Hand-over note after the visit

The customer supplies accessories to a large maker of family pools, who packs a cleaner with every bigger kit. They need a cordless robotic cleaner for pool floors: drop it in, let it run, lift it out, empty it. Their price is reopened every year, so they want €65 ex works now and 3% less in each of the next three years. Volume is 30,000 a year.

The kit's label is already agreed: 11.1 V, 23 W, 150 minutes a charge, IP68.

What it must do:
- Cover a 200 m² floor on one charge, at depths down to 3 m.
- Take floor slopes of 15° and domed drain covers.
- Pick up leaves and sand down to 0.2 mm, and hold 0.5 kg of wet debris.
- Be emptied by hand, without tools.
- Weigh no more than 4 kg dry. Owners lift it out one-handed, full of water: allow 120 N at the grip.
- Run empty within 15 s of being lifted.
- Fit the kit's carton bay when stored: 450 mm long, 310 mm wide, 260 mm high.
- Keep children safe: an 8.6 mm test finger must not reach anything that turns under power.
- Live in chlorinated or salt water, and lie in the sun between runs.

It must take the charger that the customer already buys: 12.6 V, 1.8 A, with a 5.5 x 2.1 mm barrel plug.

The pool maker's returns desk will change a worn part but won't reseal electronics, so the parts that clog or wear must come off without opening anything watertight.

On our side: we are a plastics moulder with a hand assembly line. We have no gas-assisted moulding, so no hollow part in one shot, and no potting line.

**Design reasoning**

**What the water and the owner ask of it**

At 3 m the water presses with 0.03 N/mm². The label gives 23 W for 2.5 h, or 57.5 Wh. The worst structural load isn't in the pool but at its edge: 120 N at the grip, with the tray full. At 20 m/min the robot travels 3,000 m in a run. A 130 mm intake then sweeps 390 m², almost twice the floor, which leaves room for overlapping tracks.

**Pushing a body that weighs almost nothing**

Driven wheels are the obvious choice. But a robot that sinks with 3 N and grips with a friction of 0.5 can push with only 1.5 N. Moving this body at 20 m/min takes about 2 N by my estimate, so the wheels would slip. More ballast would cure that, but the wheels would still need sealed gearmotors beside the pump, which eat into both the €65 and the 4 kg.

So the pump does the driving. Water enters through the floor, passes the filter and leaves as a jet, and the wheels roll free. At 120 L/min, 2 kg/s leaving at about 1.25 m/s gives 2.5 N.

To reverse, one pump could feed a diverter, but that is a powered valve across a 47 mm jet. I fit a motor and propeller at each end and run one at a time. The second set comes from the same tools, and the board does the changing over. An accelerometer feels the wall; after 60 s without a knock, a timer reverses the robot anyway.

**Aiming the jet**

Four vanes in each nozzle throw the jet 30° off its axis. Slanted upward, it drives with 2.5 × cos 30° = 2.2 N and presses its end down with 1.25 N. The owner can turn the nozzle through 90°, with a click at each of five settings. At the last click the 1.25 N acts sideways, which puts 1.25 × 295 / 236 = 1.6 N on the nearer axle and bends the path. No setting lifts the robot.

The vanes also keep fingers out: they leave 7.9 mm across the jet, and 6.8 mm from face to face. The idle nozzle must close, or water would bypass the filter. A PVC flap, heavier than water, falls shut on its hinge.

**Motor and battery**

The propeller needs an estimated 0.043 N m at 2,800 rpm, or 12.6 W at the shaft. A brushed 12 V motor of the 555 size is rated at 0.05 N m and draws 22 W. It drives directly, through a 5 mm shaft in the motor's own bearings. Two greased lip seals in a row keep the water out.

Six 18650 cells give 11.1 V × 5.2 Ah = 57.7 Wh. Three cells would run for only 75 minutes.

**Keep the dry part small**

Sealing the whole dome would enclose some 8 L, and 8 kg would be needed to sink it. Instead, the shell floods, and one pod under it holds battery, board and motors. The motors lie in line with the battery between them, which keeps the robot low.

The pod is glass-filled PP with 3 mm walls. Its lid closes on a silicone O-ring, whose 3 mm cord lies in a 2.3 mm groove, a squeeze of 23%. Water pressure pushes the lid onto the seal, so the ten screws only have to close the cord and carry the hanging pod. Without a potting line, every fixed joint has an O-ring or a washer.

Each motor sits in a cap with its own four screws and O-ring. The propeller's guard has two separate screws, so a tangled propeller is freed without opening a seal. The guard's windows are under 5.6 mm wide. Eight bars across its outer end, each 1.4 mm wide and 4.7 mm from the next, cover the propeller when the nozzle is out; a ninth ties them in the middle.

**Floor, filter and drains**

Two slots of 130 x 18 mm have their lips 10 mm above the floor. Water enters them at 0.002 / 0.00468 = 0.43 m/s. Light flaps over the slots fall when the flow stops and keep the dirt in. Above the tray lies a filter cassette with 0.18 mm mesh under foam.

Slots that hold dirt in also hold water in, so each end of the tray has five windows under a mesh, closed from below by a rubber flap. Suction shuts the flap; out of the pool, the water's weight bends it open.

**Rolling and landing**

The wheels are 115 mm across on 8 mm stainless axles, in plain bores wetted by the pool. Bearing friction reaches the tread divided by 57.5 / 4, about 14. Where a 15° slope begins, the floor has risen about 16 mm under the nose, whose lower edge is 14 mm up, before the wheel climbs. Small rollers 6 mm above the floor meet it first. Two stainless bars low in the base give 1.3 N of the 3 N sinking weight, and help the robot to land on its wheels.

**Lifting and opening**

The handle is a 19 mm tube with a 13 mm bore, made as two moulded halves and welded, since we can't mould it hollow. Each leg takes 60 N at 49 mm behind its rear screw: 2,940 N mm / 526 mm³ = 5.6 N/mm², low for ASA.

Two toggle latches join shell and base. They carry the base and its water when the robot is lifted, and open by hand. Screws would be cheaper, but emptying must need no tools.

**Materials and tools at 30,000 a year**

That volume pays for injection moulds. Shell, handle, latches and nozzles are ASA, for the sun; the base is ABS, wheels and filter frame PP. Metal in the pool is stainless, of grade 316 apart from the switch, the motor shafts and the springs of their seals. Running gear and drives are the same front and rear, left and right, so one tool each serves four wheels, four rollers, two nozzles, two guards and two motor caps. Windows lean by about 3° where steel shuts on steel. Flat rubber and mesh parts are die cut.

**Wires**

All wires stay inside the pod. Battery, socket and switch have different plugs, so none fits where it does harm. Only the two motors share a kind. The switch and socket leads lie in loops, so they can be plugged with the lid held above.

**Assembly and service**

The base is built up first with brush, ballast, flaps, latch levers and wheels. The pod is closed and screwed into the upturned shell, then the nozzles snap in. The filter goes into the base, the shell goes on, and the hooks are pinned to their levers. In use, two latches free the shell and the cassette lifts out by its posts. To reach a propeller, the charging cap, the nozzles and four screws come out, and the pod leaves the shell. The light pipe leaves with it, held to the lid by a screw in a blind boss: with the shell gone nothing else would keep it down, and a pipe pulled out would open the pod.

**Check against the brief**

- Label: 11.1 V met (3 × 3.7 V). 23 W: not shown; the motor draws 22 W at its rated torque, but its load is an estimate, so the draw must be measured. 150 minutes: to be tested. New cells only just give it on paper (57.7 / 23 = 2.5 h), with no reserve for ageing. Cells of 3 Ah must replace these 2.6 Ah ones before release: 66.6 / 23 = 2.9 h.
- 200 m²: to be tested. The robot doesn't map the pool; coverage depends on knocks and the nozzle setting.
- 3 m and IP68: to be tested, above all the cord's squeeze once the lid has crept.
- 15° slope: a 3 N sinking weight takes 0.8 N of the 2.2 N. To be tested, as are drain covers; 100 g more mass adds 1 N of sinking weight, and 300 g less would let it float, so the ballast must be trimmed to the weighed robot. Only 10 mm is free under the slots' lips, so the customer must say how high the covers are.
- Leaves and sand: the 0.18 mm mesh holds back 0.2 mm sand; picking it up is to be tested. Holding 0.5 kg of debris: to be tested.
- Emptying without tools: met, with two hand latches and no screws.
- Mass: 3.6 kg by estimate, to be weighed.
- 120 N lift: to be tested. The stress in the handle's legs is low, but weld, screws and latches are unproven.
- Draining in 15 s: about 10 s expected, to be tested. Hung by its handle, the robot drops its nose, and the front windows must do most of the work. If the 10 s counts both ends, they alone may take 20 s, a miss: the time must be worked out in this pose, and the windows enlarged to suit.
- Stored size: met, 403 x 277 x 229 mm, the height taken over the charging cap's cord. A running flap stands out behind, to about 445 mm.
- Test finger: met, with the nozzles fitted or taken out. The vanes leave 7.9 mm between them, and beside the outer ones the way narrows to under 6 mm. But with a nozzle taken out nothing stops the propeller from being started, and a 5.6 mm toddler's probe could slip between the vanes, with the blades some 35 mm behind. The fixed bars across each guard's outer end keep both finger and probe from the blades, with gaps of 4.7 mm. Whether a hard push spreads them is to be tested. They cover a quarter of the duct, and the thrust they cost, which no sum above counts, has to be measured.
- Chlorine, salt and sun: to be tested. The ABS base stands sun less well than the shell, so it needs a UV-stabilised grade or ASA.
- Charger: met, with 3 × 4.2 = 12.6 V, 1.8 A through a plug for 3 A, and a 5.5 x 2.1 mm socket.
- Wear parts outside the seals: met for propellers, guards, flaps, wheels and filter. Missed for battery, motors and shaft seals, which mean opening the pod. The closed pod is therefore supplied as one spare, with its light pipe screwed to the lid, so that the returns desk can change it whole; it will be a dear spare, still to be priced, and the customer has yet to be asked about it.
- €65 and the yearly 3%: not costed. Both must be costed before release, down to 65 × 0.97³ = €59.3. Undriven wheels, shared tools and brushed motors serve it.

Two more points stay open. The motor's margin of 0.007 N m must also cover the friction of two lip seals and the load that the guard's bars put on the propeller; if they exceed it, the propeller needs less pitch or the drive a stronger motor. And with the jet slanted upward, the flap's hinge leans 70°, which leaves only a third of its closing moment. On a 15° slope gravity also pulls the lower flap outward, so that it hangs partly open when idle; whether the running pump then sucks it shut is to be tested. If not, its hinge needs a light spring.

design.py (build123d, millimetres) builds the pieces and their assembly, and ends with product, the parts list, where each made piece names the folder of its shop programs. Its other words: bodies: what moves as one, the first standing still; joins: how the copies of a body hold; joints: a tree, each at 0 in the pose drawn; after: joints that move first; holds_by: the pair that keeps a setting, or hand, or load; stops: copies that meet at the end of a range; followers: pushed along until they touch; rolls: how it runs on the floor; cables: drawn only; order: each copy with the way it comes from, and how far; show: about six seconds of the product at work; comes_out: pulls right out; along: threaded on before the wire is fixed; bends: pressed aside as the other moves; limbs: a latch, tab or flap that bends as part of its piece; yearly: how many are made in a year; spec: the ratings, loads, sizes and flows of such a product; drives: what moves each axis; tools: tool points with their payload. Part 1 of 3:

FILE: design.py
"""Cordless jet-driven pool floor cleaner. X runs to the nose, Y across, Z up."""
import functools
import math
from bisect import bisect
from itertools import accumulate

from build123d import *


# Mouldings
WALL = 2.5
DRAFT = 0.6  # degrees, on ribs and in bores
SHUT_OFF = 3  # degrees, at the edges of windows, where steel shuts on steel
COVE, POD_COVE, ROOT, SEAT_COVE = 1.25, 1.5, 0.7, 0.5  # radii of inside corners: half the wall; less at ribs, and in seats and grooves
PIN_PRESS = 0.006  # the share by which a hole is smaller than the knurled pin that is pressed into it
SMALL_SCREW, SMALL_PILOT, SMALL_CLEAR, SMALL_BOSS = 2.9, 2.3, 3.3, 6.4
LARGE_SCREW, LARGE_PILOT, LARGE_CLEAR, LARGE_BOSS = 3.5, 2.8, 4, 7.4

# Skeleton
WHEEL_R = 57.5
AXLE_X, AXLE_Z = 118, WHEEL_R
SEAM_Z = 62  # where the shell meets the base
SIDE_Y = 134
JET_Z = 111  # the axis of motors, propellers and nozzles

# Skin of the shell: a dome, four fenders and two sills that blend into each other
DOME_X, DOME_Y, DOME_H = 201.5, 106, 154  # half length and half width at the seam, height above it
DOME_LEAN_X, DOME_LEAN_Y = 0.44, 0.06  # how far nose and flank fall back, a millimetre of height
DOME_PLAN, DOME_CROWN, DOME_SHOULDER = 3, 1.9, 5.6  # fullness: 2 is an ellipse
FENDER_R, FENDER_CREASE_Y = 72.5, 113
FENDER_FALL_IN, FENDER_FALL_OUT = 0.16, 0.08  # slopes on both sides of the crease
SILL_Y, SILL_Z, SILL_R = 108, 64, 27.5
DOME_BLEND, SILL_BLEND = 22, 10
SKIN_STATIONS = (0, 9, 18, 26, 33, 39, 44, 48.5, 53, 58, 64, 71, 79, 88, 98, 108)  # upright sections; then a fan round each end
FAN_Z, FAN_STEP, FAN_END = 40, 4, 80
ARCH_R = 66
GUSSET_ANGLES = (38, 56, 124, 142)  # ribs under the fenders

# Filter chamber
CHAMBER_X, CHAMBER_Y, CHAMBER_R = 155, 107, 6  # middle of the tray's rim and of the shell's curtain wall
RIM_W, RIM_Z = 2.4, 65
FLANGE_T = 2
CURTAIN_T, CURTAIN_Z = 1.6, RIM_Z + FLANGE_T

# Controls on the crown
SWITCH_X, PORT_X = -30, 20
RING_R, RING_Z, RING_TOP, RING_RIBS = 25.8, 210.7, 225.5, 22
BUTTON_R, BUTTON_TOP = 9.6, 221.7
SWITCH_NECK_D, SWITCH_HOLE_D, DECK_Z, RING_SCREW_Y = 30, 31, 216, 20
PANEL_SEAL, PANEL_SEAL_FITTED = 0.8, 0.65  # rubber washers under switch and socket
PORT_NECK_D, PORT_COLLAR_D, PORT_WELL_D, PORT_TOP = 28, 23.2, 18, 220.5
PORT_GROOVE = (0.8, 2.2)  # depth and height of the groove that the cap snaps into
CAP_R, CAP_SKIRT_R, CAP_TOP, CAP_TAB, CAP_RIBS, CAP_TURN = 17, 13.8, 225, 20, 18, 6
LUG_X, LUG_Z, LUG_T = 60, 214, 4.4
LAMP_X, LAMP_Y, LAMP_HOLE_D, LAMP_TIP_Z = 8, 25, 3.6, 213.6
PIPE_D, PIPE_FOOT_Z, PIPE_SEAT_Z, PIPE_FLANGE, PIPE_GLAND = 4, 163.7, 207.3, (8, 1.5), (6.4, 2.1)  # the light pipe, and the room for its O-ring
PIPE_SCREW_Y = LAMP_Y - 7.5  # a screw holds the pipe to the pod's lid, also when the pod is out of the shell

# Handle
HANDLE_X, HANDLE_Y, HANDLE_Z = -88, 52, 194
HANDLE_RISE, HANDLE_TOE = 13, 8  # degrees by which the legs climb, and close in
HANDLE_L, HANDLE_BEND, HANDLE_R, HANDLE_WALL = 63, 24, 9.5, 3
HANDLE_SCREWS_X, HANDLE_SEAT = (-1, -14), 13
TONGUE_W, TONGUE_H, WELD_RIDGE = 1.5, 1.3, 0.4  # the step of the seam, and the energy director that melts away in it

# Nozzles
SOCKET_X, SOCKET_R, BEAD_R, BEAD_H = 157.5, 41.5, 4, 0.7
NOZZLE_L, NOZZLE_R, MOUTH_R, NOZZLE_FLUTES = 29.5, 41, 35.5, 20
SKIRT_R, SKIRT_L, BARB, BARB_Z, BAND_Y = 39.5, 8, 0.9, -4.3, 19
JET_R, JET_TUBE_R, JET_TUBE_L = 24, 25.4, 12.5
VANES, VANE_PITCH, VANE_T, VANE_SLANT, VANE_Z = 4, 9.4, 1.5, 30, (14, 26)  # they slant the jet, and keep fingers from the propeller
VANE_TURN = 70  # degrees from the flap's hinge to the side that the jet is thrown to
NOZZLE_SWING, NOZZLE_CLICKS, KEY_ANGLE, KEY_DEPTH = 90, 5, 4, 1.9  # from a jet that slants upward to one that slants sideways
DETENT_R, DETENT_L, DETENT_SLIT, DETENT_SET, DETENT_BEND = 41, 16, 1.2, 0.25, 5  # a finger of the skirt; it presses with 5 N and clicks over at 0.35 N m
FLAP_R, FLAP_T, FLAP_SEAT, FLAP_CHORD, FLAP_TAB = 32, 1.8, 27.1, 22.5, 11
FLAP_PIN_Y, FLAP_PIN_Z, FLAP_PIN_D, FLAP_PIN_L, FLAP_PIN_HEAD = 27.8, 26.7, 2, 40, (3.2, 0.8)
FLAP_EYE_D, FLAP_LUG_Y, FLAP_OPEN = 4.4, 24.4, 100  # open, it lies along the jet

# Toggle latches
LATCH_X, LATCH_Y, LATCH_BOTTOM, LATCH_TIP_Y = 42, 133.5, 31, 113.7
LATCH_ARC_Y, LATCH_ARC_Z = 109, 66
LEVER_X, LEVER_TOP, LATCH_GAP = 32.4, 61.6, 0.6
HINGE_Y, HINGE_Z, KNEE_Y, KNEE_Z = 127, 58, 128, 37  # the knee lies past centre when shut
LATCH_PIN_D, LATCH_PIN_L, KNEE_PIN_L, LATCH_PIN_HEAD, LEVER_OPEN = 3, 76, 14, (5, 1), 100
CHEEK_T, INNER_CHEEK_X = 3, (23.6, 25.4)
CATCH_X, CATCH_Y, CATCH_Z, CATCH_BARB = 4, 120.2, 34.15, 1  # the lever snaps behind a tongue of the base, 0.65 deep across its swing
CATCH_BEND = 4.5  # degrees that its finger gives
GRIP_X, GRIP_Z = (5.5, 23), 48  # room for a fingertip behind the lever, on each side of the tongue
EAR_X, EAR_T, LEAF_X = 33.1, 4, (32.7, 35.2, 37.7)
HOOK_RIBS_X, HOOK_RIB_T, HOOK_RIB_Y = (35, 40.2), 2, 126.4
LEDGE_Y, LEDGE_Z, RIDGE_Y, RIDGE_Z, HEEL_Y = 112.4, 78.5, 122.6, 82, 122.4
LIP_X, LIP_Z, LATCH_PAD = 31.4, 80, (64, 4, 2)  # the lip squeezes a rubber pad, which takes up the pins' play

# Base
FLOOR_Z, SKIRT_Z = 14, 25
CHIN = ((62, 0), (50, 1.3), (38, 4.2), (26, 9.2), (14, 17))  # height, and how far the ends have fallen back there
BEARING_Y, BEARING_D = 120, 14
WELL_R, WING_X, WING_TIP_R = 54, 173, 8
INLET_X, INLET_L, INLET_W, INLET_LIP_Z, INLET_TOP = 78, 130, 18, 10, 27
VALVE_X, VALVE_Z, VALVE_PIN_D, VALVE_TAIL, VALVE_OPEN = 93, 29, 3.5, 8, 60
VALVE_POST_Y, VALVE_SCREW_X, VALVE_POST_TOP = 73.5, 97.7, 31
FLOOR_RIBS_X, FLOOR_RIBS_Y = 120, (-88, -40, 0, 40, 88)
SPRUE_AT, SPRUE_CUP_D = (20, 20), 16  # a dimple in the middle of the floor, through which the base is filled
DRAIN_X, DRAINS, DRAIN_PITCH, DRAIN_WINDOW = 142, 5, 20, (14, 17)  # at each end of the tray: it runs empty in 10 s when lifted
DRAIN_FLAP_X, DRAIN_FLAP, DRAIN_MESH = 136.5, (32, 102, 1), (20, 102)
DRAIN_SCREW_X, DRAIN_SCREW_Y, DRAIN_SPIGOT, DRAIN_HINGE_X, DRAIN_OPEN = 127, 30, (5.4, 0.85), 132.5, 35
BRUSH_L, BRUSH_W, BRUSH_H, BRUSH_SCREW_Y = 190, 8, 6, 90
TUFTS, TUFT_PITCH, TUFT_T, TUFT_ROOT, TUFT_BOW = 34, 5, 1.4, 4, 4.8  # 15 long under a floor at 14, so that they bow and press with 0.4 N
ROLLER_X, ROLLER_Y, ROLLER_Z, ROLLER_D, ROLLER_W = 169, 93, 15, 18, 7  # they carry the nose onto a slope or over a drain cover
ROLLER_SLOT, ROLLER_LUG, ROLLER_BOSS_D = 8, 3, 8.6
BALLAST_X, BALLAST_Z, BALLAST_HOLES_Y, BALLAST = 167, 27, 40, (15, 130, 5)  # two low bars: it sinks with 3 N, and lands on its wheels

# Wheels
TYRE_Y, TYRE_W, TYRE_GROOVES = 113.5, 24, 30
RIM_R, RIM_FACE, HUB_FACE, WINDOW_R = 50, 25, 21.7, 46.8
BED_R, BED_Z = 49.8, (2, 23.2)  # the tyre is stretched into a channel
SPOKES, SPOKE_W, SPOKE_TAPER, SPOKE_BEVEL, SPOKE_BACK, DIMPLE_R = 5, 16, 3, 1.3, 12, 11.5
WHEEL_TURNS = {(1, -1): 44, (-1, -1): 16, (1, 1): 47, (-1, 1): 47}
AXLE_D, AXLE_IN, AXLE_COLLAR, AXLE_GRIP = 8, 18, 2, 10
CLIP_Y, CLIP_GROOVE_D, CLIP_T = 104, 7, 0.9  # DIN 6799

# Filter
BASKET_X, BASKET_Y, BASKET_Z, BASKET_WALL = 149, 100.5, 55, 2.6
FLANGE_X, FLANGE_Y, GUIDE_Y, GUIDE_NOTCH = 157.5, 107.9, 70.1, (155.3, 7)  # the flange clears the base's guides by 1.2 at each end
BARS_X, BAR_W, RIB_T, PEG_D, POST_TOP = (-74, 0, 74), 7, 2.4, 4.4, 84.6
CLIPS_X, CLIPS_Y, CLIP_W, CLIP_BARB = (37, 111), 50, 8, 0.7  # the catches that hold the grid in the frame
MESH_T, FOAM_T = 0.3, 6

# Sealed pod
POD_X, POD_Y, POD_R, POD_WALL = 72, 42, 20, 3  # inside of the tub at its mouth
POD_FLOOR, POD_TOP, POD_FLANGE = 143, 184, 8
TROUGH_R, BARREL_R, BARREL_X = 23, 22, 86
GASKET_OUT, GASKET_CORD, GASKET_GROOVE = 4, 3, (4, 2.3)  # squeezed by 23%
LID_LIP, LID_RIB = 10, 5
LID_END_X = 82
LID_SCREWS = [(sx * x, sy * y) for x, y in ((25, 54), (74.5, 44.5)) for sx in (1, -1) for sy in (1, -1)] + [(LID_END_X, 0), (-LID_END_X, 0)]
HANGERS = [(x, y) for x in (46, -46) for y in (58, -58)]
HANGER_SLIDE, HANGER_CLEAR, HANGER_EAR = 0.5, 4.2, 13  # each boss may lie so much nearer or further out in its cup
CAP_SCREW_R, CAP_FLANGE, CAP_EAR, CAP_DEPTH = 35, 3, 12, 20
MOTOR_D, MOTOR_L, MOTOR_BOSS_D, MOTOR_BOSS_H, MOTOR_HOLES = 36, 57, 13, 4.5, 12.5  # 555 motor face
MOTOR_TURNS = 0, 180  # front and rear motor in their caps: both plus terminals lie to the left, under the red leads
SHAFT_D, SHAFT_SEAT_D, SHAFT_FLAT, SHAFT_SHOULDER, SHAFT_L, WASHER_T = 5, 4, 1.5, 15.2, 37, 0.8
SEAL_D, SEAL_W, SEAL_Z = 12, 4, 26.2  # two in a row, with grease between them
SEAL_WASHER_T = 1.2
PROP_R, PROP_PITCH, PROP_BLADES, PROP_HUB_D, PROP_HUB_L, BLADE_T, BLADE_Z = 26, 30, 3, 11, 14.5, 1.8, 9.5
GATE_X, GATE_NOTCH, GATE_DRILL = -3.7, (4.2, 0.6), 2.5  # a notch in the hub keeps the gate off the washer, and a drill's point takes the sprue away
DUCT_R, DUCT_FROM, DUCT_END_R, GUARD_L = 27, 34, 26.1, 60  # its end lies round the nozzle's tube with a gap of 0.7
GUARD_FOOT, GUARD_PILOT_R, GUARD_SCREW_R, GUARD_RING, GUARD_BARS, GUARD_BAR_W = 6, 31.7, 38, 17, 28, 2.2  # windows under 5.6, against a child's finger
GUARD_STEP = 1.6  # width of the cage's middle ring
GRILLE_BARS, GRILLE_PITCH, GRILLE_BAR_W, GRILLE_TOP = 8, 6.1, 1.4, 56  # across the duct's end, 4.7 apart: with the nozzle out, they keep a child's finger from the propeller
CELL_D, CELL_L, PACK_BOARD, PACK_Z, PACK_PLAY = 18.6, 68, 4, 94, 0.7  # 18650 cells in their sleeve, with the protection board on their end
STRAP_Y, STRAP_Z, STRAP_W, STRAP_T, PAD_T = 30, 152.6, 14, 1.5, 4
BOARD_L, BOARD_W, BOARD_T, BOARD_Z = 108, 68, 1.6, 160
BOARD_HOLES = [(x, y) for x in (48, -48) for y in (29, -29)]
PLUGS = {"front motor": (47, 12, 90), "rear motor": (-47, 12, 90), "switch": (-47, -12, 90), "charge": (22.75, -29, 0)}  # x, y and turn on the board
BATTERY_PLUG = (37, -10, 90)  # the row of its pins; the plug goes in sideways
XH2, XH3, PH, VH = (2, 2.5, 5.8, 7, 7.4), (3, 2.5, 5.8, 7, 9.9), (2, 2, 4.5, 6, 5.9), (3, 3.96, 8.5, 9.4, 12.8)  # ways, pitch, depth, height and length of the JST headers
XH_MATED, PH_MATED = 9.8, 8  # heights with the plug in
VH_BODY, VH_MATED = 4, 20.5  # from the pins of the side-entry B3PS-VH to its body, and to the back of its plug

MOTOR_X = BARREL_X + CAP_DEPTH
LID_TOP = POD_TOP + POD_WALL
FLOOR_TOP = FLOOR_Z + WALL
GRID_Z = RIM_Z + FOAM_T
FILTER_X, FILTER_Y = BASKET_X - BASKET_WALL, BASKET_Y - BASKET_WALL
PACK_L = CELL_L + PACK_BOARD
HUB_X = MOTOR_X + SHAFT_SHOULDER + WASHER_T
ROLLER_PIN_Y = ROLLER_Y + ROLLER_SLOT / 2 + ROLLER_LUG
VANE_PLACE = Rot(0, 0, VANE_TURN)
VH_LYING = Pos(0, -VH_BODY, VH[2] / 2) * Rot(90, 0, 0)
PANEL_Z = DECK_Z + PANEL_SEAL_FITTED
LATCH_R = LATCH_Y - LATCH_ARC_Y
CAP_SCREWS = [(CAP_SCREW_R * math.cos(math.radians(a)), CAP_SCREW_R * math.sin(math.radians(a))) for a in (45, 135, 225, 315)]
HANDLE_PLACE = Pos(HANDLE_X, 0, HANDLE_Z) * Rot(0, HANDLE_RISE, 0)
HANDLE_FEET = [Pos(0, side * HANDLE_Y) * Rot(0, 0, side * HANDLE_TOE) for side in (1, -1)]
HANDLE_TANGENT = HANDLE_BEND * math.tan(math.radians(45 - HANDLE_TOE / 2))
HANDLE_LEG = HANDLE_L / math.cos(math.radians(HANDLE_TOE)) - HANDLE_TANGENT
HANDLE_BAR_Y = HANDLE_Y - HANDLE_L * math.tan(math.radians(HANDLE_TOE)) - HANDLE_TANGENT
ENDS = (Rot(0, 0, 0), Rot(0, 0, 180))  # the robot is the same front and rear, and left and right
CUT = Mode.SUBTRACT


def lean(height, draft=DRAFT):
    return abs(height) * math.tan(math.radians(draft))


def polar(r, angle):
    return r * math.cos(math.radians(angle)), r * math.sin(math.radians(angle))


def on_jet(x):
    """A frame on the jet's axis at x: its Z points to the nose and its Y up."""
    return Location(Plane((x, 0, JET_Z), x_dir=(0, 1, 0), z_dir=(1, 0, 0)))


def outline(plane, *points):
    """A closed sketch through points (u, v), or (u, v, r) for a round corner."""
    face = Face(Wire.make_polygon([Vector(*p[:2]) for p in points]))
    for u, v, r in (p for p in points if len(p) == 3):
        face = face.fillet_2d(r, [min(face.vertices(), key=lambda c: math.hypot(c.X - u, c.Y - v))])
    return plane * face


def turned(*points):
    """A half section (radius, z) revolved about Z."""
    return Solid.revolve(outline(Plane.XZ, *points), 360, Axis.Z)


def along_x(x0, x1, *points):
    """A section (y, z) extruded from x0 to x1."""
    return Solid.extrude(outline(Plane.YZ.offset(x0), *points), (x1 - x0, 0, 0))


def along_y(y0, y1, *points):
    """A section (x, z) extruded from y0 to y1."""
    return Solid.extrude(outline(Plane.XZ.offset(-y0), *points), (0, y1 - y0, 0))


def rectangle(xs, ys, z, r=0, inset=0):
    """A level rectangle from xs[0] to xs[1] and ys[0] to ys[1]; a single number is a half size about the middle."""
    (x0, x1), (y0, y1) = (sorted(v) if isinstance(v, tuple) else (-v, v) for v in (xs, ys))
    corners = [(x0 + inset, y0 + inset), (x1 - inset, y0 + inset), (x1 - inset, y1 - inset), (x0 + inset, y1 - inset)]
    return outline(Plane.XY.offset(z), *[(*c, r - inset) if r else c for c in corners])


def block(xs, ys, z0, z1, r=0, draft=DRAFT):
    """A rectangle at z0, drawn to z1 and narrowing by the draft."""
    return Solid.make_loft([rectangle(xs, ys, z0, r).outer_wire(), rectangle(xs, ys, z1, r, lean(z1 - z0, draft)).outer_wire()], ruled=True)


def peg(x, y, d, z0, z1, draft=DRAFT):
    """A round boss or core pin of diameter d at z0, drawn to z1 and narrowing by the draft."""
    plane = Plane((x, y, z0), z_dir=(0, 0, z1 - z0))
    if not draft:
        return Solid.make_cylinder(d / 2, abs(z1 - z0), plane)
    return Solid.make_cone(d / 2, d / 2 - lean(z1 - z0, draft), abs(z1 - z0), plane)


def rod_x(y, z, d, x0, x1):
    return Solid.make_cylinder(d / 2, abs(x1 - x0), Plane((min(x0, x1), y, z), z_dir=(1, 0, 0)))


def rod_y(x, z, d, y0, y1):
    return Solid.make_cylinder(d / 2, abs(y1 - y0), Plane((x, min(y0, y1), z), z_dir=(0, 1, 0)))


def wedge_y(x0, x1, y0, y1):
    """A slab from x0 to x1 at y0, which narrows by the draft toward y1."""
    inset = lean(y1 - y0)
    return Solid.extrude(outline(Plane.XY, (x0, y0), (x1, y0), (x1 - inset, y1), (x0 + inset, y1)), (0, 0, 200))


def level(edges, z):
    """Those of the edges that lie at the height z."""
    return [edge for edge in edges if all(abs((edge @ t).Z - z) < 0.01 for t in (0, 0.4, 1))]


def rounded(solid, r, z):
    """The solid, with its edges at the height z rounded."""
    return solid.fillet(r, level(solid.edges(), z))


def ear(a, b, width, z0, z1):
    """A flat tab with round ends, from point a to point b."""
    run = Vector(*b) - Vector(*a)
    face = rectangle((-width / 2, run.length + width / 2), width / 2, z0, width / 2 - 0.05)
    return Pos(*a) * Rot(0, 0, math.degrees(math.atan2(run.Y, run.X))) * Solid.extrude(face, (0, 0, z1 - z0))


def pin_profile(d, length, head):
    """The half section of a headed pin along Z, from under its head."""
    r, edge, (head_d, head_h) = d / 2, d / 10, head
    return [(0, -head_h), (head_d / 2 - edge, -head_h), (head_d / 2, edge - head_h), (head_d / 2, 0), (r, 0), (r, length - edge), (r - edge, length), (0, length)]


def pin(d, length, head):
    with BuildPart() as rod:
        add(turned(*pin_profile(d, length, head)))
    return rod.part


def pin_hole(d, depth, head_room=0):
    """A hole along Z with a lead-in at z = 0, and with head_room a counterbore that runs out toward -Z."""
    mouth, reach = (head_room / 2, 12) if head_room else (d / 2 + 0.3, 0.2)
    face = [(mouth, 0)] if head_room else []
    return turned((0, -reach), (mouth + lean(reach, 1), -reach), *face, (d / 2 + 0.3, 0), (d / 2, 0.3), (d / 2, depth), (0, depth))


def inward(x, y, z):
    """A frame whose Z runs along X, toward the middle."""
    return Pos(x, y, z) * Rot(0, -math.copysign(90, x), 0)


def both_ends(*shapes):
    return [end * shape for end in ENDS for shape in shapes]


def four_corners(*shapes):
    return both_ends(*shapes, *[shape.mirror(Plane.XZ) for shape in shapes])


def round_z(count, shape, start=0):
    return [Rot(0, 0, start + 360 * k / count) * shape for k in range(count)]


# ---------------------------------------------------------------- the skin

def blend(a, b, reach):
    """Two distances joined by a fillet that runs out over reach."""
    return min(a, b) - max(reach - abs(a - b), 0) ** 3 / (6 * reach**2)


def levelled(field, x, y, z):
    """A field's value as a distance from its zero level."""
    here, step = field(x, y, z), 0.01
    return here * step / math.hypot(field(x + step, y, z) - here, field(x, y + step, z) - here, field(x, y, z + step) - here, 1e-12)


def dome(x, y, z):
    rise = z - SEAM_Z
    plan = (abs(x / (DOME_X - DOME_LEAN_X * rise)) ** DOME_PLAN + abs(y / (DOME_Y - DOME_LEAN_Y * rise)) ** DOME_PLAN) ** (1 / DOME_PLAN)
    return (plan**DOME_CROWN + (max(rise, 0) / DOME_H) ** DOME_SHOULDER) ** 0.4 - 1


def body_work(x, y, z):
    """Dome, fender and sill of one quarter, blended: negative inside."""
    fender = math.hypot(x - AXLE_X, z - AXLE_Z) - FENDER_R + max(FENDER_FALL_IN * (FENDER_CREASE_Y - y), FENDER_FALL_OUT * (y - FENDER_CREASE_Y))
    sill = math.hypot(max(x - AXLE_X, 0), max(y - SILL_Y, 0), max(z - SILL_Z, 0)) - SILL_R
    return blend(levelled(dome, x, y, z), blend(fender, sill, SILL_BLEND), DOME_BLEND)


def reach(start, way, wall=0):
    """How far it is from a point inside, along a way, to the skin or to the face a wall under it."""
    def outside(t):
        point = [s + t * w for s, w in zip(start, way)]
        depth = body_work(*point)
        return (levelled(body_work, *point) if -2 * wall < depth < 0 else depth) + wall

    near, far = 0, 16
    while outside(far) < 0:
        near, far = far, far + 16
    for _ in range(6):
        middle = (near + far) / 2
        near, far = (middle, far) if outside(middle) < 0 else (near, middle)
    low, high = outside(near), outside(far)
    return near + (far - near) * low / (low - high)


def skin_section(x, tilt, wall, count=36):
    """Points at even steps across the skin, from the middle to the side, in the plane through x that tilts to the nose."""
    up_z, up_x = polar(1, tilt)
    edge_y = SIDE_Y + 0.6 - wall
    last = math.degrees(math.atan2(edge_y, reach((x, edge_y, FAN_Z), (up_x, 0, up_z), wall)))

    def point(angle):
        out, y = polar(1, angle)
        r = reach((x, 0, FAN_Z), (out * up_x, y, out * up_z), wall)
        return Vector(x + r * out * up_x, r * y, FAN_Z + r * out * up_z)

    fine = [point(last * k / 60) for k in range(61)]
    run = [0, *accumulate((b - a).length for a, b in zip(fine, fine[1:]))]
    spots = [(bisect(run, s := run[-1] * k / count) - 1, s) for k in range(count)]
    points = [point(last * (i + (s - run[i]) / (run[i + 1] - run[i])) / 60) for i, s in spots] + [fine[-1]]
    return points, Vector(x + 4 * up_x, edge_y, FAN_Z + 4 * up_z)


@functools.cache
def skin(wall=0):
    """The shell's outer body, lofted through its sections; with a wall, the room inside it."""
    stations = [(x, 0) for x in SKIN_STATIONS] + [(AXLE_X, tilt) for tilt in range(0, FAN_END + 1, FAN_STEP)]
    front = [skin_section(x, tilt, wall) for x, tilt in stations]
    wires = []
    for sx, (half, foot) in [(-1, s) for s in front[:0:-1]] + [(1, s) for s in front]:
        points = [Vector(sx * p.X, -p.Y, p.Z) for p in half[:0:-1]] + [Vector(sx * p.X, p.Y, p.Z) for p in half]
        corners = [points[-1], Vector(sx * foot.X, foot.Y, foot.Z), Vector(sx * foot.X, -foot.Y, foot.Z), points[0]]
        wires.append(Wire([Edge.make_spline(points, parameters=list(range(len(points)))), *map(Edge.make_line, corners, corners[1:])]))
    return Solid.make_loft(wires) & block(DOME_X + 20, SIDE_Y - wall, SEAM_Z - bool(wall), SEAM_Z + DOME_H + 10)


def seam_x(y):
    return AXLE_X + reach((AXLE_X, abs(y), SEAM_Z), (1, 0, 0))


# ---------------------------------------------------------------- shell and handle

def handle_outline(r):
    """The handle seen from above, r each side of its centre line, with round ends."""
    with BuildLine() as middle:
        corner_y = HANDLE_BAR_Y + HANDLE_TANGENT
        FilletPolyline((0, HANDLE_Y), (-HANDLE_L, corner_y), (-HANDLE_L, -corner_y), (0, -HANDLE_Y), radius=HANDLE_BEND)
    return Face(middle.wire().offset_2d(r))


def half_disc(plane, r):
    return plane * Face(Wire([Edge.make_three_point_arc((r, 0), (0, r), (-r, 0)), Edge.make_line((-r, 0), (r, 0))]))


def half_leg(r, length):
    """The upper half of a round bar along -X, with a ball end about the origin."""
    tip = polar(r, 45)
    section = Wire([Edge.make_three_point_arc((r, 0), tip, (0, r)), *map(Edge.make_line, [(0, r), (-length, r), (-length, 0)], [(-length, r), (-length, 0), (r, 0)])])
    return Solid.revolve(Face(section), 180, Axis.X)


def half_handle(r, side):
    """The solid upper (side 1) or lower (side -1) half of the handle, of radius r."""
    section = half_disc(Plane((-HANDLE_L, HANDLE_BAR_Y, 0), (1, 0, 0), (0, -1, 0)), r)
    bar = Solid.extrude(section, (0, -2 * HANDLE_BAR_Y, 0))
    bend = Solid.revolve(section, 90 - HANDLE_TOE, Axis((HANDLE_BEND - HANDLE_L, HANDLE_BAR_Y, 0), (0, 0, -1)))
    leg = HANDLE_FEET[0] * half_leg(r, HANDLE_LEG)
    half = bar.fuse(leg, bend, leg.mirror(Plane.XZ), bend.mirror(Plane.XZ))
    return half if side > 0 else Rot(180, 0, 0) * half


def energy_director(r):
    """A ridge of 80 degrees all round the tongue: the horn melts it down until the halves' outer lands meet."""
    outer, inner = (Solid.make_loft([Pos(0, 0, TONGUE_H + rise) * handle_outline(r + side * (0.4 - lean(rise, 40))).outer_wire() for rise in (0, WELD_RIDGE)], ruled=True) for side in (1, -1))
    return outer - inner


def make_handle_top():
    bore = HANDLE_R - HANDLE_WALL
    with BuildPart() as top:
        add(half_handle(HANDLE_R, 1))
        add(half_handle(bore, 1), mode=CUT)
        extrude(handle_outline(bore + TONGUE_W + 0.1), TONGUE_H, dir=(0, 0, 1), mode=CUT)  # rebate of the welded seam, with room for the melt
    return top.part


def make_handle_bottom():
    bore = HANDLE_R - HANDLE_WALL
    with BuildPart() as bottom:
        add(half_handle(HANDLE_R, -1))
        add(half_handle(bore, -1), mode=CUT)
        extrude(handle_outline(bore + TONGUE_W) - handle_outline(bore + 0.1), TONGUE_H, dir=(0, 0, 1))  # tongue
        add(energy_director(bore + TONGUE_W / 2))
        for foot in HANDLE_FEET:  # blind screw bosses: the handle stays watertight
            add([foot * peg(x, 0, LARGE_BOSS, -bore - 0.6, 4.5) for x in HANDLE_SCREWS_X])
            add([foot * peg(x, 0, LARGE_PILOT + 0.1, -HANDLE_R - 0.1, 2.5) for x in HANDLE_SCREWS_X], mode=CUT)
    return bottom.part


def handle_pocket(r):
    """The trough that a handle's foot lies in, open upward."""
    length, rise = 30, 10
    mouths = [rectangle((-length - 2 * r - grow, r + grow), r + grow, z, r - 0.05 + grow).outer_wire() for z, grow in ((0, 0.02), (rise, 0.7))]
    return (Rot(180, 0, 0) * half_leg(r, length)).fuse(Solid.make_loft(mouths, ruled=True) & block((-length, 30), 30, -1, rise + 1, draft=0))


def at_handle_feet(*shapes):
    return [HANDLE_PLACE * foot * shape for foot in HANDLE_FEET for shape in shapes]


def handle_holes(over=5):
    """The holes for the handle's screws, up to a height over the middle of the shell's wall."""
    middles = [place.position for place in at_handle_feet(*[Pos(x, 0, 1.5 - HANDLE_SEAT) for x in HANDLE_SCREWS_X])]
    return [peg(p.X, p.Y, LARGE_CLEAR + 0.7, p.Z - 4, p.Z + over, 0) for p in middles]


def tether_lug():
    with BuildPart() as lug:
        add(along_y(-LUG_T / 2, LUG_T / 2, (LUG_X - 13, LUG_Z - 5.5), (LUG_X - 7, LUG_Z + 5.5, 5), (LUG_X + 7, LUG_Z + 4.5, 9), (LUG_X + 14, LUG_Z - 9)))
        add(block(100, LUG_T / 2 - 0.01, LUG_Z - 9, LUG_Z + 7, draft=1), mode=Mode.INTERSECT)
        fillet([edge for edge in lug.edges() if abs(edge.center().Y) > 1 and edge.center().Z > LUG_Z - 6], 1.4)
        foot = [Pos(LUG_X, 0, LUG_Z - 4.3) * Rot(0, 12, 0) * Pos(0, 0, z) * Wire.make_ellipse(long, wide) for z, long, wide in ((-1.2, 18, 6.2), (0.6, 14.5, 3.3), (2.6, 10, 1.9))]
        add(Solid.make_loft(foot))  # it blends into the dome
    return lug.part


def detent(shallower=0):
    """The V of a nozzle's finger, on its -Y side, or the notch for it, which is shallower so that the finger still presses there."""
    def section(z):
        tip = DETENT_R - shallower - lean(z)
        return outline(Plane.XY.offset(z), (-2.6, 2.35 - tip), (-0.25, -tip), (0.25, -tip), (2.6, 2.35 - tip)).outer_wire()

    return Solid.make_loft([section(0), section(-SKIRT_L)], ruled=True)


def nozzle_socket():
    """The round seat of a nozzle, its hole in the curtain wall, the sector that limits its swing and a notch for each setting."""
    hole_r, floor, key = SKIRT_R + 0.3, -KEY_DEPTH - 0.3, 90 - VANE_TURN
    seat = turned((0, -SKIRT_L), (hole_r - lean(SKIRT_L), -SKIRT_L), (hole_r, 0), (SOCKET_R, 0), (SOCKET_R + lean(50), 50), (0, 50))
    fan = [polar(90, key + angle) for angle in (-KEY_ANGLE, NOZZLE_SWING / 2, NOZZLE_SWING + KEY_ANGLE)]
    sector = Solid.extrude(outline(Plane.XY.offset(floor), (0, 0), *fan), (0, 0, 3)) & peg(0, 0, 2 * NOZZLE_R + 0.6, floor, 0.5, 0)
    notches = [Rot(0, 0, NOZZLE_SWING * k / (NOZZLE_CLICKS - 1) - VANE_TURN) * detent(DETENT_SET) for k in range(NOZZLE_CLICKS)]
    return on_jet(SOCKET_X) * seat.fuse(sector, *notches)


def socket_bead():
    """The low rim round a nozzle's socket, in two halves: a round bar that is all but sunk in the skin."""
    def section(angle):
        (y, rise), (out_y, out_z) = polar(SOCKET_R + 0.8, angle), polar(1, angle)
        spot, out = Vector(AXLE_X + reach((AXLE_X, abs(y), JET_Z + rise), (1, 0, 0)), y, JET_Z + rise), Vector(0, out_y, out_z)
        slope = [dome(*(spot + step / 10)) - dome(*(spot - step / 10)) for step in (Vector(1, 0, 0), out)]
        middle = spot - (Vector(slope[0], 0, 0) + out * slope[1]).normalized() * (BEAD_R - BEAD_H)
        return Wire.make_circle(BEAD_R, Plane(middle, x_dir=(-1, 0, 0), z_dir=(0, -out_z, out_y)))

    half = Solid.make_loft([section(angle) for angle in range(-90, 91, 15)])
    return half, half.mirror(Plane.XZ)


def lamp_hole():
    foot, r = PIPE_SEAT_Z + PIPE_FLANGE[1], LAMP_HOLE_D / 2
    return Pos(LAMP_X, LAMP_Y) * turned((0, foot), (r + 0.7, foot), (r + 0.06, foot + 0.7), (r, LAMP_TIP_Z + 1), (0, LAMP_TIP_Z + 1))


def latch_ledge():
    """Section of the channel that the latch hooks into: its upper face, then its lower."""
    ridge = [(RIDGE_Y, LEDGE_Z, SEAT_COVE), (RIDGE_Y + 0.2, RIDGE_Z), (RIDGE_Y + 1.1, RIDGE_Z), (RIDGE_Y + 3.2, LEDGE_Z + 1), (RIDGE_Y + 3.3, LEDGE_Z - WALL)]
    return [(LEDGE_Y - 0.3, 104), (LEDGE_Y, LEDGE_Z, COVE), *ridge], [(LEDGE_Y - WALL + 0.3, LEDGE_Z - WALL), (LEDGE_Y - WALL, 104)]


def under_ledge():
    """The opening that a latch covers, below its ledge, out to a slope from the ledge's edge to the seam: on that the mould's halves meet."""
    low, high = SEAM_Z - 2.5, LEDGE_Z - WALL
    slope = along_x(-60, 60, (CHAMBER_Y, low), (SIDE_Y - 1, low), (SIDE_Y - 1, SEAM_Z), (RIDGE_Y + 3.3, high), (CHAMBER_Y, high))
    return block(LATCH_X + LATCH_GAP + 0.3, (CHAMBER_Y + 2.2, SIDE_Y + 4), low, high) & slope


def nozzle_housing():
    """What the shell has round a nozzle's socket: a U that widens toward the roof."""
    r, high = SOCKET_R + 2.3, 46
    y, z = polar(r, -DRAFT)
    with BuildPart() as housing:
        with BuildSketch(Plane.YZ.offset(CHAMBER_X)):
            with BuildLine():
                ThreePointArc((-y, JET_Z + z), (0, JET_Z - r), (y, JET_Z + z))
                Polyline((y, JET_Z + z), (y + lean(high), JET_Z + z + high), (-y - lean(high), JET_Z + z + high), (-y, JET_Z + z))
            make_face()
        extrude(amount=DOME_X + 5 - CHAMBER_X)
    return housing.part


def make_shell():
    top = SEAM_Z + DOME_H + 8
    recess_x, (ledge, under) = LATCH_X + LATCH_GAP, latch_ledge()
    inset, housing = lean(LEDGE_Z - WALL - SEAM_Z + 1), nozzle_housing()
    with BuildPart() as ribs:  # the filter chamber's wall, and the bosses that hang from the roof
        add(block(CHAMBER_X + CURTAIN_T / 2, CHAMBER_Y + CURTAIN_T / 2, CURTAIN_Z, top, CHAMBER_R + CURTAIN_T / 2, -DRAFT))
        add(block(CHAMBER_X - CURTAIN_T / 2, CHAMBER_Y - CURTAIN_T / 2, CURTAIN_Z, top, CHAMBER_R - CURTAIN_T / 2), mode=CUT)
        add(at_handle_feet(handle_pocket(HANDLE_R + WALL + 0.1)))
        add(at_handle_feet(*[peg(x, 0, 8, -HANDLE_SEAT, -HANDLE_R + 1.5, -20) for x in HANDLE_SCREWS_X]))
        add([peg(x, y, LARGE_BOSS, LID_TOP, top, -DRAFT) for x, y in HANGERS])
        add(peg(SWITCH_X, 0, 2 * (RING_R + 0.6 + WALL), RING_Z - WALL, top, -3))
        add(peg(LAMP_X, LAMP_Y, PIPE_FLANGE[0] - 0.6, PIPE_SEAT_Z + PIPE_FLANGE[1] + 0.2, top, -2))  # it guides the light pipe's tip
    with BuildPart() as housings:  # round the nozzles and behind the latches
        add(both_ends(housing))
        add(both_ends(block((SOCKET_X - 0.5, SOCKET_X + 11), SOCKET_R + 9, SEAM_Z - 2, JET_Z + 50)), mode=CUT)  # cored out in front of the nozzle's seat
        add(both_ends(block(recess_x + WALL - 0.4, (under[0][0], SIDE_Y + 2), SEAM_Z - 2, 106, 5.5, -DRAFT)))
    gussets = [along_y(CHAMBER_Y, SIDE_Y - WALL - 3, *[(x + side * t, z + up) for side, t, up in ((-1, 0.6, 0), (1, 0.6, 0), (1, 0.9, 24), (-1, 0.9, 24))]) & block(DOME_X, SIDE_Y - WALL - 5, 90, 140, draft=-2)
               for x, z in ((AXLE_X + u, AXLE_Z + v) for u, v in (polar(WHEEL_R + 5, a) for a in GUSSET_ANGLES))]
    with BuildPart() as room:
        add(skin(WALL))
        add(ribs.part, mode=CUT)
        fillet([edge for edge in room.edges() if all(CURTAIN_Z + 1 < (edge @ t).Z < JET_Z + 50 for t in (0, 1))], ROOT)  # along the chamber's wall
        add(housings.part, mode=CUT)
        fillet([edge for edge in room.edges() if abs(edge.center().Y) > SIDE_Y - 2 * WALL and edge.center().Z > AXLE_Z + WHEEL_R], COVE)  # behind the fenders' lips
        between_fenders = [edge for edge in room.edges() if abs((edge @ 0).Y) < SOCKET_R + 3 and abs((edge @ 0).Z - (edge @ 0.5).Z) > 1]
        fillet([edge for edge in between_fenders if abs(edge.center().X) > SOCKET_X + 12], COVE)  # where the housings meet the nose
        add(four_corners(*gussets), mode=CUT)
    with BuildPart() as shell:
        add(skin())
        add(both_ends(*socket_bead()))
        add([tether_lug(), Pos(SWITCH_X, 0) * turned((0, RING_Z - 2.3), (RING_R + 8, RING_Z - 2.3), (RING_R + 3.6, RING_Z + 1.6, 4), (RING_R + 2.8, RING_Z + 3.8, 1.2), (0, RING_Z + 3.8))])  # and the rim round the switch
        add(room.part, mode=CUT)
        add([
            *both_ends(nozzle_socket()),
            *four_corners(rod_y(AXLE_X, AXLE_Z, 2 * ARCH_R, SIDE_Y - WALL - 2, SIDE_Y + 2)),
            *both_ends(along_x(-60, 60, *ledge, (SIDE_Y - 1, SEAM_Z), (SIDE_Y - 1, SEAM_Z - 1), (SIDE_Y + 4, SEAM_Z - 1), (SIDE_Y + 4, 104))
                       & block(recess_x - inset, (LEDGE_Y - 0.4 + inset, SIDE_Y + 9), SEAM_Z - 1, 104, 4 - inset, -DRAFT)),
            *both_ends(under_ledge()),
            *at_handle_feet(handle_pocket(HANDLE_R + 0.02)),
            *handle_holes(),
            *[peg(x, y, LARGE_PILOT + 0.1, LID_TOP, LID_TOP + 13.5) for x, y in HANGERS],
            peg(SWITCH_X, 0, 2 * RING_R + 1.2, RING_Z, top, -8),
            *[peg(SWITCH_X, y, SMALL_CLEAR, RING_Z - 4, top, 0) for y in (RING_SCREW_Y, -RING_SCREW_Y)],
            peg(SWITCH_X, 0, SWITCH_HOLE_D, RING_Z - 4, top, 0),
            peg(PORT_X, 0, PORT_NECK_D + 1.2, RING_Z - 2, top, -1),  # the air under the dome leaves round this neck
            lamp_hole(),
            rod_y(LUG_X, LUG_Z + 0.5, 3.6, -LUG_T, LUG_T),
        ], mode=CUT)
    return shell.part


# ---------------------------------------------------------------- controls

def make_switch_ring():
    """Screwed to the shell from inside, so that the pod comes out without it."""
    bore, skirt_top = RING_R - 3.2, RING_TOP - 5.5
    with BuildPart() as ring:
        add(turned((bore, RING_Z), (RING_R - 0.7, RING_Z), (RING_R - 0.9, skirt_top + 1, 2), (RING_R - 3.5, RING_TOP + 0.4, 3.5), (BUTTON_R + 0.3, BUTTON_TOP - 0.1), (BUTTON_R + 0.2, DECK_Z + 2),
                   (BUTTON_R + 3, DECK_Z + 2), (BUTTON_R + 3.1, BUTTON_TOP - 1.6, COVE), (bore - 1.5, RING_TOP - 2.6, COVE), (bore - 0.2, skirt_top)))
        add(round_z(RING_RIBS, peg(RING_R - 1.3, 0, 2.4, RING_Z, skirt_top, 1.5)))
        add(block((RING_R - 2, RING_R - 0.05), 1.25, RING_Z, RING_Z + 2))  # a flat for the gate, down in the shell's well
        add(both_ends(peg(0, RING_SCREW_Y, 2 * SMALL_SCREW, RING_Z, RING_TOP - 2.2, -1)))  # screw bosses
        add(both_ends(peg(0, RING_SCREW_Y, SMALL_PILOT + 0.1, RING_Z, RING_TOP - 3.2)), mode=CUT)
    return ring.part


def make_button_boot():
    """A silicone cover that passes the finger's push to the sealed switch; the ring squeezes its flange."""
    with BuildPart() as boot:
        add(turned((0, BUTTON_TOP + 0.3), (BUTTON_R, BUTTON_TOP, 0.8), (BUTTON_R + 0.1, DECK_Z + 2.3), (BUTTON_R + 4.5, DECK_Z + 2.3), (BUTTON_R + 4.5, DECK_Z), (BUTTON_R - 1.4, DECK_Z),
                   (BUTTON_R - 1.5, BUTTON_TOP - 1.2), (3.5, BUTTON_TOP - 1.2), (3.2, PANEL_Z + 3.55), (0, PANEL_Z + 3.55)))
        add(block(BUTTON_R + 6, 0.8, DECK_Z, DECK_Z + 0.8, draft=5), mode=CUT)  # water gets under it, so that the depth doesn't press the button
    return boot.part


def make_charging_cap():
    """A soft cap: its plug seals the socket's well, and the bead in its skirt snaps under the collar."""
    bottom, shoulder = DECK_Z + 0.3, DECK_Z + PORT_GROOVE[1] - 0.02
    plug, bore, bead = PORT_WELL_D / 2 + 0.3, PORT_COLLAR_D / 2 - 0.3, PORT_COLLAR_D / 2 - PORT_GROOVE[0] + 0.05
    with BuildPart() as cap:
        add(turned((0, CAP_TOP - 2.2), (7, CAP_TOP - 2), (12, CAP_TOP, 4), (CAP_R - 0.1, CAP_TOP, 1.5), (CAP_R, PORT_TOP), (CAP_SKIRT_R + 0.1, PORT_TOP), (CAP_SKIRT_R, bottom, 0.8),
                   (bead + 0.7, bottom), (bead, bottom + 0.8), (bead, shoulder), (bore, shoulder), (bore, PORT_TOP),
                   (plug, PORT_TOP), (plug - 0.05, PORT_TOP - 1.6), (plug - 0.6, PORT_TOP - 2.2), (plug - 1.8, PORT_TOP - 2.2), (plug - 2, PORT_TOP), (0, PORT_TOP)))
        add(block((bead - 0.6, bore + 0.8), 0.6, bottom - 0.1, PORT_TOP), mode=CUT)  # lets the air out of the skirt
        add(round_z(CAP_RIBS, peg(CAP_R - 1, 0, 3.6, PORT_TOP, CAP_TOP - 0.8), 180 / CAP_RIBS)[2:-2])
        extrude(outline(Plane.XY.offset(PORT_TOP), (9.6, -13.6), (CAP_TAB + 16, 0, 7), (9.6, 13.6), (13.5, 0)), CAP_TOP - PORT_TOP - 0.7, dir=(0, 0, 1), taper=2)
        add(peg(CAP_TAB + 0.5, 0, 3.6, PORT_TOP, CAP_TOP, -2), mode=CUT)
    return cap.part


def make_light_pipe():
    """It leads the light of the board's lamp through the pod's lid, up to the skin."""
    (flange_d, flange_t), tip_r = PIPE_FLANGE, LAMP_HOLE_D / 2 - 0.25
    with BuildPart() as pipe:
        add(peg(0, 0, PIPE_D, PIPE_SEAT_Z, PIPE_FOOT_Z))
        add(peg(0, 0, flange_d, PIPE_SEAT_Z, PIPE_SEAT_Z + flange_t, 2))
        add(ear((0, 0), (0, PIPE_SCREW_Y - LAMP_Y), SMALL_BOSS, PIPE_SEAT_Z, PIPE_SEAT_Z + flange_t))
        add(peg(0, PIPE_SCREW_Y - LAMP_Y, SMALL_CLEAR, PIPE_SEAT_Z, PIPE_SEAT_Z + flange_t, 0), mode=CUT)
        add(turned((0, PIPE_SEAT_Z), (tip_r + 0.1, PIPE_SEAT_Z), (tip_r, LAMP_TIP_Z, 0.6), (0, LAMP_TIP_Z)))
    return pipe.part


# ---------------------------------------------------------------- nozzles: Z along the jet, the flap's hinge toward +Y

def vane_edges():
    """The inner and the outer edge (y, z) of each vane; before they are turned, they slant toward +Y."""
    slant = lean(VANE_Z[1] - VANE_Z[0], VANE_SLANT) / 2
    middles = [(k - (VANES - 1) / 2) * VANE_PITCH for k in range(VANES)]
    return [((y - slant, VANE_Z[0]), (y + slant, VANE_Z[1])) for y in middles]


def behind_vanes():
    """The bore up to the vanes, and the wedge that each of them hides."""
    teeth = [(y + side * VANE_T / 2, z) for vane in vane_edges() for (y, z), side in zip(vane, (-1, 1))]
    return VANE_PLACE * along_x(-30, 30, (-30, -JET_TUBE_L - 1), (-30, VANE_Z[0]), *teeth, (teeth[-2][0] + VANE_PITCH, VANE_Z[0]), (30, VANE_Z[0]), (30, -JET_TUBE_L - 1))


def flap_pin_holes():
    """Through the hinge's lugs: the pin enters on the +X side, where its head is sunk."""
    bore = FLAP_PIN_D * (1 - PIN_PRESS)
    return [inward(FLAP_PIN_L / 2, FLAP_PIN_Y, FLAP_PIN_Z) * pin_hole(bore, FLAP_PIN_L / 2 - FLAP_TAB, FLAP_PIN_HEAD[0] + 0.3), rod_x(FLAP_PIN_Y, FLAP_PIN_Z, bore, -FLAP_TAB, -NOZZLE_R)]


def detent_slit():
    return block((-4.3, DETENT_L), (-NOZZLE_R - 20, 6.5 - SKIRT_R), 0.1 - DETENT_SLIT, 0.1, draft=0)

def make_nozzle():
    plate, inside, recess_r = FLAP_SEAT - WALL, SKIRT_R - 1.9, FLAP_R + 0.7
    pocket_z, past = FLAP_PIN_Z - FLAP_EYE_D / 2 - 0.4, FLAP_OPEN - 90
    stop_y = FLAP_PIN_Y + (FLAP_SEAT + FLAP_T - 0.08 - FLAP_PIN_Z) / math.cos(math.radians(past)) + lean(NOZZLE_L - FLAP_PIN_Z, past)
    with BuildPart() as nozzle:
        add(turned((NOZZLE_R, 0.1), (NOZZLE_R, 1.3), (MOUTH_R, NOZZLE_L, 1), (recess_r + 0.8, NOZZLE_L), (recess_r + 0.05, NOZZLE_L - 0.8), (recess_r, FLAP_SEAT, SEAT_COVE), (JET_R - 2, FLAP_SEAT), (JET_R - 2, -JET_TUBE_L),
                   (JET_TUBE_R - 0.4, -JET_TUBE_L), (JET_TUBE_R, -JET_TUBE_L + 1), (JET_TUBE_R + 0.7, plate, COVE), (MOUTH_R - 1.6, plate, COVE), (inside, 3), (inside + 0.2, -SKIRT_L),
                   (SKIRT_R - 0.5, -SKIRT_L), (SKIRT_R - 0.1, -SKIRT_L + 1), (SKIRT_R, 0.1)))
        add(peg(0, 0, 2 * JET_R, -JET_TUBE_L, FLAP_SEAT, 1) & behind_vanes(), mode=CUT)
        add(peg(0, 0, 2 * JET_R - 0.2, FLAP_SEAT, 0, 1) - behind_vanes(), mode=CUT)
        for (y0, z0), (y1, z1) in vane_edges():
            add(VANE_PLACE * along_x(-30, 30, (y0 - VANE_T / 2, z0), (y0 + VANE_T / 2, z0), (y1 + VANE_T / 2, z1), (y1 - VANE_T / 2, z1)) & peg(0, 0, 2 * JET_R + 2, 0, FLAP_SEAT, 0))
        add(both_ends(block((JET_TUBE_R + 5, 50), BAND_Y, BARB_Z, 0.1, draft=0)), mode=CUT)  # windows leave a springy band under each barb
        flute = [Plane.XY.offset(z) * Pos(r + 3.3, 0) * Wire.make_circle(4.2) for z, r in ((-0.1, NOZZLE_R), (NOZZLE_L + 0.1, MOUTH_R + 0.2))]
        add(round_z(NOZZLE_FLUTES, Solid.make_loft(flute, ruled=True), 180 / NOZZLE_FLUTES), mode=CUT)
        barbs = turned((SKIRT_R - 1, BARB_Z), (SKIRT_R + BARB, BARB_Z), (SKIRT_R + BARB, BARB_Z - 0.6), (SKIRT_R - 0.4, -SKIRT_L + 0.5), (SKIRT_R - 1, -SKIRT_L + 0.5))
        add(barbs & block(50, 5, -SKIRT_L, 0, draft=0))  # they catch behind the curtain wall, and are pressed in from inside to let go
        key = outline(Plane.XY.offset(0.1), (0, 0), polar(60, 90 - KEY_ANGLE), polar(60, 90 + KEY_ANGLE))
        add(Solid.extrude(key, (0, 0, -KEY_DEPTH - 0.1)) & turned((SKIRT_R - 1, -5), (NOZZLE_R - 0.1, -5), (NOZZLE_R - 0.1, 1), (SKIRT_R - 1, 1)))  # stop key
        add(detent() & turned((SKIRT_R - 1.5, 0), (DETENT_R + 0.2, 0), (DETENT_R + 0.2, BARB_Z), (SKIRT_R - 0.4, -SKIRT_L + 0.5), (SKIRT_R - 1.5, -SKIRT_L + 0.5)))  # the detent's nose, with its lead-in
        add([detent_slit(), block((-4.3, -3), (-NOZZLE_R, 6.5 - SKIRT_R), 0.1 - DETENT_SLIT, -SKIRT_L - 0.1, draft=-DRAFT)], mode=CUT)  # two slits free its finger
        add(block(30, (FLAP_LUG_Y, 40), FLAP_SEAT, NOZZLE_L, draft=2) & peg(0, 0, 2 * recess_r + 2, FLAP_SEAT, NOZZLE_L, 0))  # hinge lugs
        add(block(FLAP_TAB + 2.2, (JET_R - 4, 40), plate, pocket_z - 1.8, draft=2) & turned((JET_R + 1, 15), (MOUTH_R + 0.5, 15), (MOUTH_R - 1, plate), (JET_R + 1, plate)))
        add(block(FLAP_TAB + 0.25, (FLAP_PIN_Y - FLAP_EYE_D / 2 - 0.4, 40), pocket_z, NOZZLE_L + 1, draft=-DRAFT) & peg(0, 0, 2 * recess_r, pocket_z, NOZZLE_L + 1, -DRAFT), mode=CUT)
        add(block(FLAP_TAB + 0.3, (FLAP_CHORD, FLAP_PIN_Y), FLAP_SEAT, NOZZLE_L + 1, draft=0), mode=CUT)
        add([block((x - 1, x + 1), (stop_y, recess_r + 0.9), NOZZLE_L, pocket_z - 0.1, draft=-DRAFT) for x in (FLAP_TAB / 2, -FLAP_TAB / 2)])  # the open flap leans on these
        add(flap_pin_holes(), mode=CUT)
    return nozzle.part


def flap_eye():
    return [inward(sx * FLAP_TAB, FLAP_PIN_Y, FLAP_PIN_Z) * pin_hole(FLAP_PIN_D + 0.25, FLAP_TAB) for sx in (1, -1)]


def make_nozzle_flap():
    under = FLAP_SEAT + 0.02
    with BuildPart() as flap:
        add(turned((0, under), (FLAP_R, under), (FLAP_R - 0.1, under + FLAP_T, 0.8), (0, under + FLAP_T + 0.5)))
        add(block(40, (FLAP_CHORD, 40), under - 1, NOZZLE_L + 2, draft=0), mode=CUT)
        add(block(FLAP_TAB, (FLAP_CHORD - 1, FLAP_PIN_Y), under, under + FLAP_T - 0.1, draft=0))
        add(rod_x(FLAP_PIN_Y, FLAP_PIN_Z, FLAP_EYE_D, -FLAP_TAB, FLAP_TAB))
        add(flap_eye(), mode=CUT)
    return flap.part


def make_flap_pin():
    return pin(FLAP_PIN_D, FLAP_PIN_L, FLAP_PIN_HEAD)


# ---------------------------------------------------------------- latches, on the +Y side

def make_latch_pin():
    return pin(LATCH_PIN_D, LATCH_PIN_L, LATCH_PIN_HEAD)


def make_knee_pin():
    """The rollers turn on the same pin."""
    return pin(LATCH_PIN_D, KNEE_PIN_L, LATCH_PIN_HEAD)


def hook_holes(sx):
    return [inward(sx * (EAR_X + EAR_T), KNEE_Y, KNEE_Z) * pin_hole(LATCH_PIN_D * (1 - PIN_PRESS), EAR_T + 0.5)]


def lever_holes(sx):
    """The hinge's pin is tight in the outer cheek; the knee's turns in both."""
    return [inward(sx * LEVER_X, HINGE_Y, HINGE_Z) * pin_hole(LATCH_PIN_D * (1 - PIN_PRESS), CHEEK_T + 0.5), inward(sx * LEVER_X, KNEE_Y, KNEE_Z) * pin_hole(LATCH_PIN_D + 0.2, LEVER_X - INNER_CHEEK_X[0] + 0.5)]


def make_latch_hook():
    def arc_point(r, y):
        return y, LATCH_ARC_Z + math.sqrt(r**2 - (y - LATCH_ARC_Y) ** 2)

    inner = LATCH_R - WALL
    with BuildPart() as hook:
        with BuildSketch(Plane.YZ):
            with BuildLine():
                RadiusArc((LATCH_Y, LATCH_ARC_Z), arc_point(LATCH_R, LATCH_TIP_Y), -LATCH_R)
                Line(arc_point(LATCH_R, LATCH_TIP_Y), arc_point(inner, LATCH_TIP_Y))
                RadiusArc(arc_point(inner, LATCH_TIP_Y), (LATCH_Y - WALL, LATCH_ARC_Z), inner)
                Polyline((LATCH_Y - WALL, LATCH_ARC_Z), (LATCH_Y - WALL + 0.3, LATCH_BOTTOM), (LATCH_Y, LATCH_BOTTOM), (LATCH_Y, LATCH_ARC_Z))
            make_face()
        extrude(amount=LATCH_X, both=True)
        add(wedge_y(-LATCH_X, LATCH_X, LATCH_TIP_Y, LATCH_Y + 1), mode=Mode.INTERSECT)
        add(block(LATCH_X + 0.05, (LATCH_TIP_Y - 0.05, LATCH_Y + 9), LATCH_BOTTOM - 1, LATCH_ARC_Z + LATCH_R + 1, 3, 0), mode=Mode.INTERSECT)
        fillet([edge for edge in hook.edges().group_by(Axis.Z)[0] if abs(edge.center().X) > LEVER_X], 2.5)
        add(along_y(LATCH_Y - WALL - 1, LATCH_Y + 1, (-LEVER_X - LATCH_GAP, LATCH_BOTTOM - 1), (LEVER_X + LATCH_GAP, LATCH_BOTTOM - 1), (LEVER_X + LATCH_GAP, LEVER_TOP + 1.2, 1.5), (-LEVER_X - LATCH_GAP, LEVER_TOP + 1.2, 1.5)), mode=CUT)
        add(along_x(-LIP_X, LIP_X, (RIDGE_Y - 1, LIP_Z), (RIDGE_Y - 0.3, RIDGE_Z + 0.04), (RIDGE_Y + 2.4, RIDGE_Z + 0.04), arc_point(inner + 1, RIDGE_Y - 1.1),
                    arc_point(inner + 1, RIDGE_Y - 2.8), (RIDGE_Y - 2.6, LIP_Z)))  # a land on the ridge and a lip behind it
        for x in (EAR_X, -EAR_X - EAR_T):  # ears of the knee
            add(along_x(x, x + EAR_T, (LATCH_Y - 1, KNEE_Z - 4), (KNEE_Y - 3.8, KNEE_Z - 3.7, 3.4), (KNEE_Y - 3.8, KNEE_Z + 2.5, 3.4), (LATCH_Y - 1, KNEE_Z + 14)) & wedge_y(x, x + EAR_T, LATCH_Y, HEEL_Y))
        past_ledge = [arc_point(inner + 1, HOOK_RIB_Y), arc_point(inner + 1, LATCH_Y - WALL), (LATCH_Y - 1, LATCH_ARC_Z)]
        leg, shoulder = [(LATCH_Y - 1, KNEE_Z + 0.5), (HOOK_RIB_Y, KNEE_Z + 9)], [(LATCH_Y - 1, LEVER_TOP + 1.5), (HOOK_RIB_Y, LEVER_TOP + 3)]
        for middle, foot in zip(HOOK_RIBS_X, (shoulder, leg)):  # ribs that stiffen the legs, and run up round the bend
            for x in (middle - HOOK_RIB_T / 2, -middle - HOOK_RIB_T / 2):
                add(along_x(x, x + HOOK_RIB_T, *foot, *past_ledge) & wedge_y(x, x + HOOK_RIB_T, LATCH_Y, HEEL_Y))
        add([*hook_holes(1), *hook_holes(-1)], mode=CUT)
    return hook.part


def make_latch_pad():
    long, wide, thick = LATCH_PAD
    with BuildPart() as pad:
        with BuildSketch():
            RectangleRounded(long, wide, 1)
        extrude(amount=thick)
    return pad.part
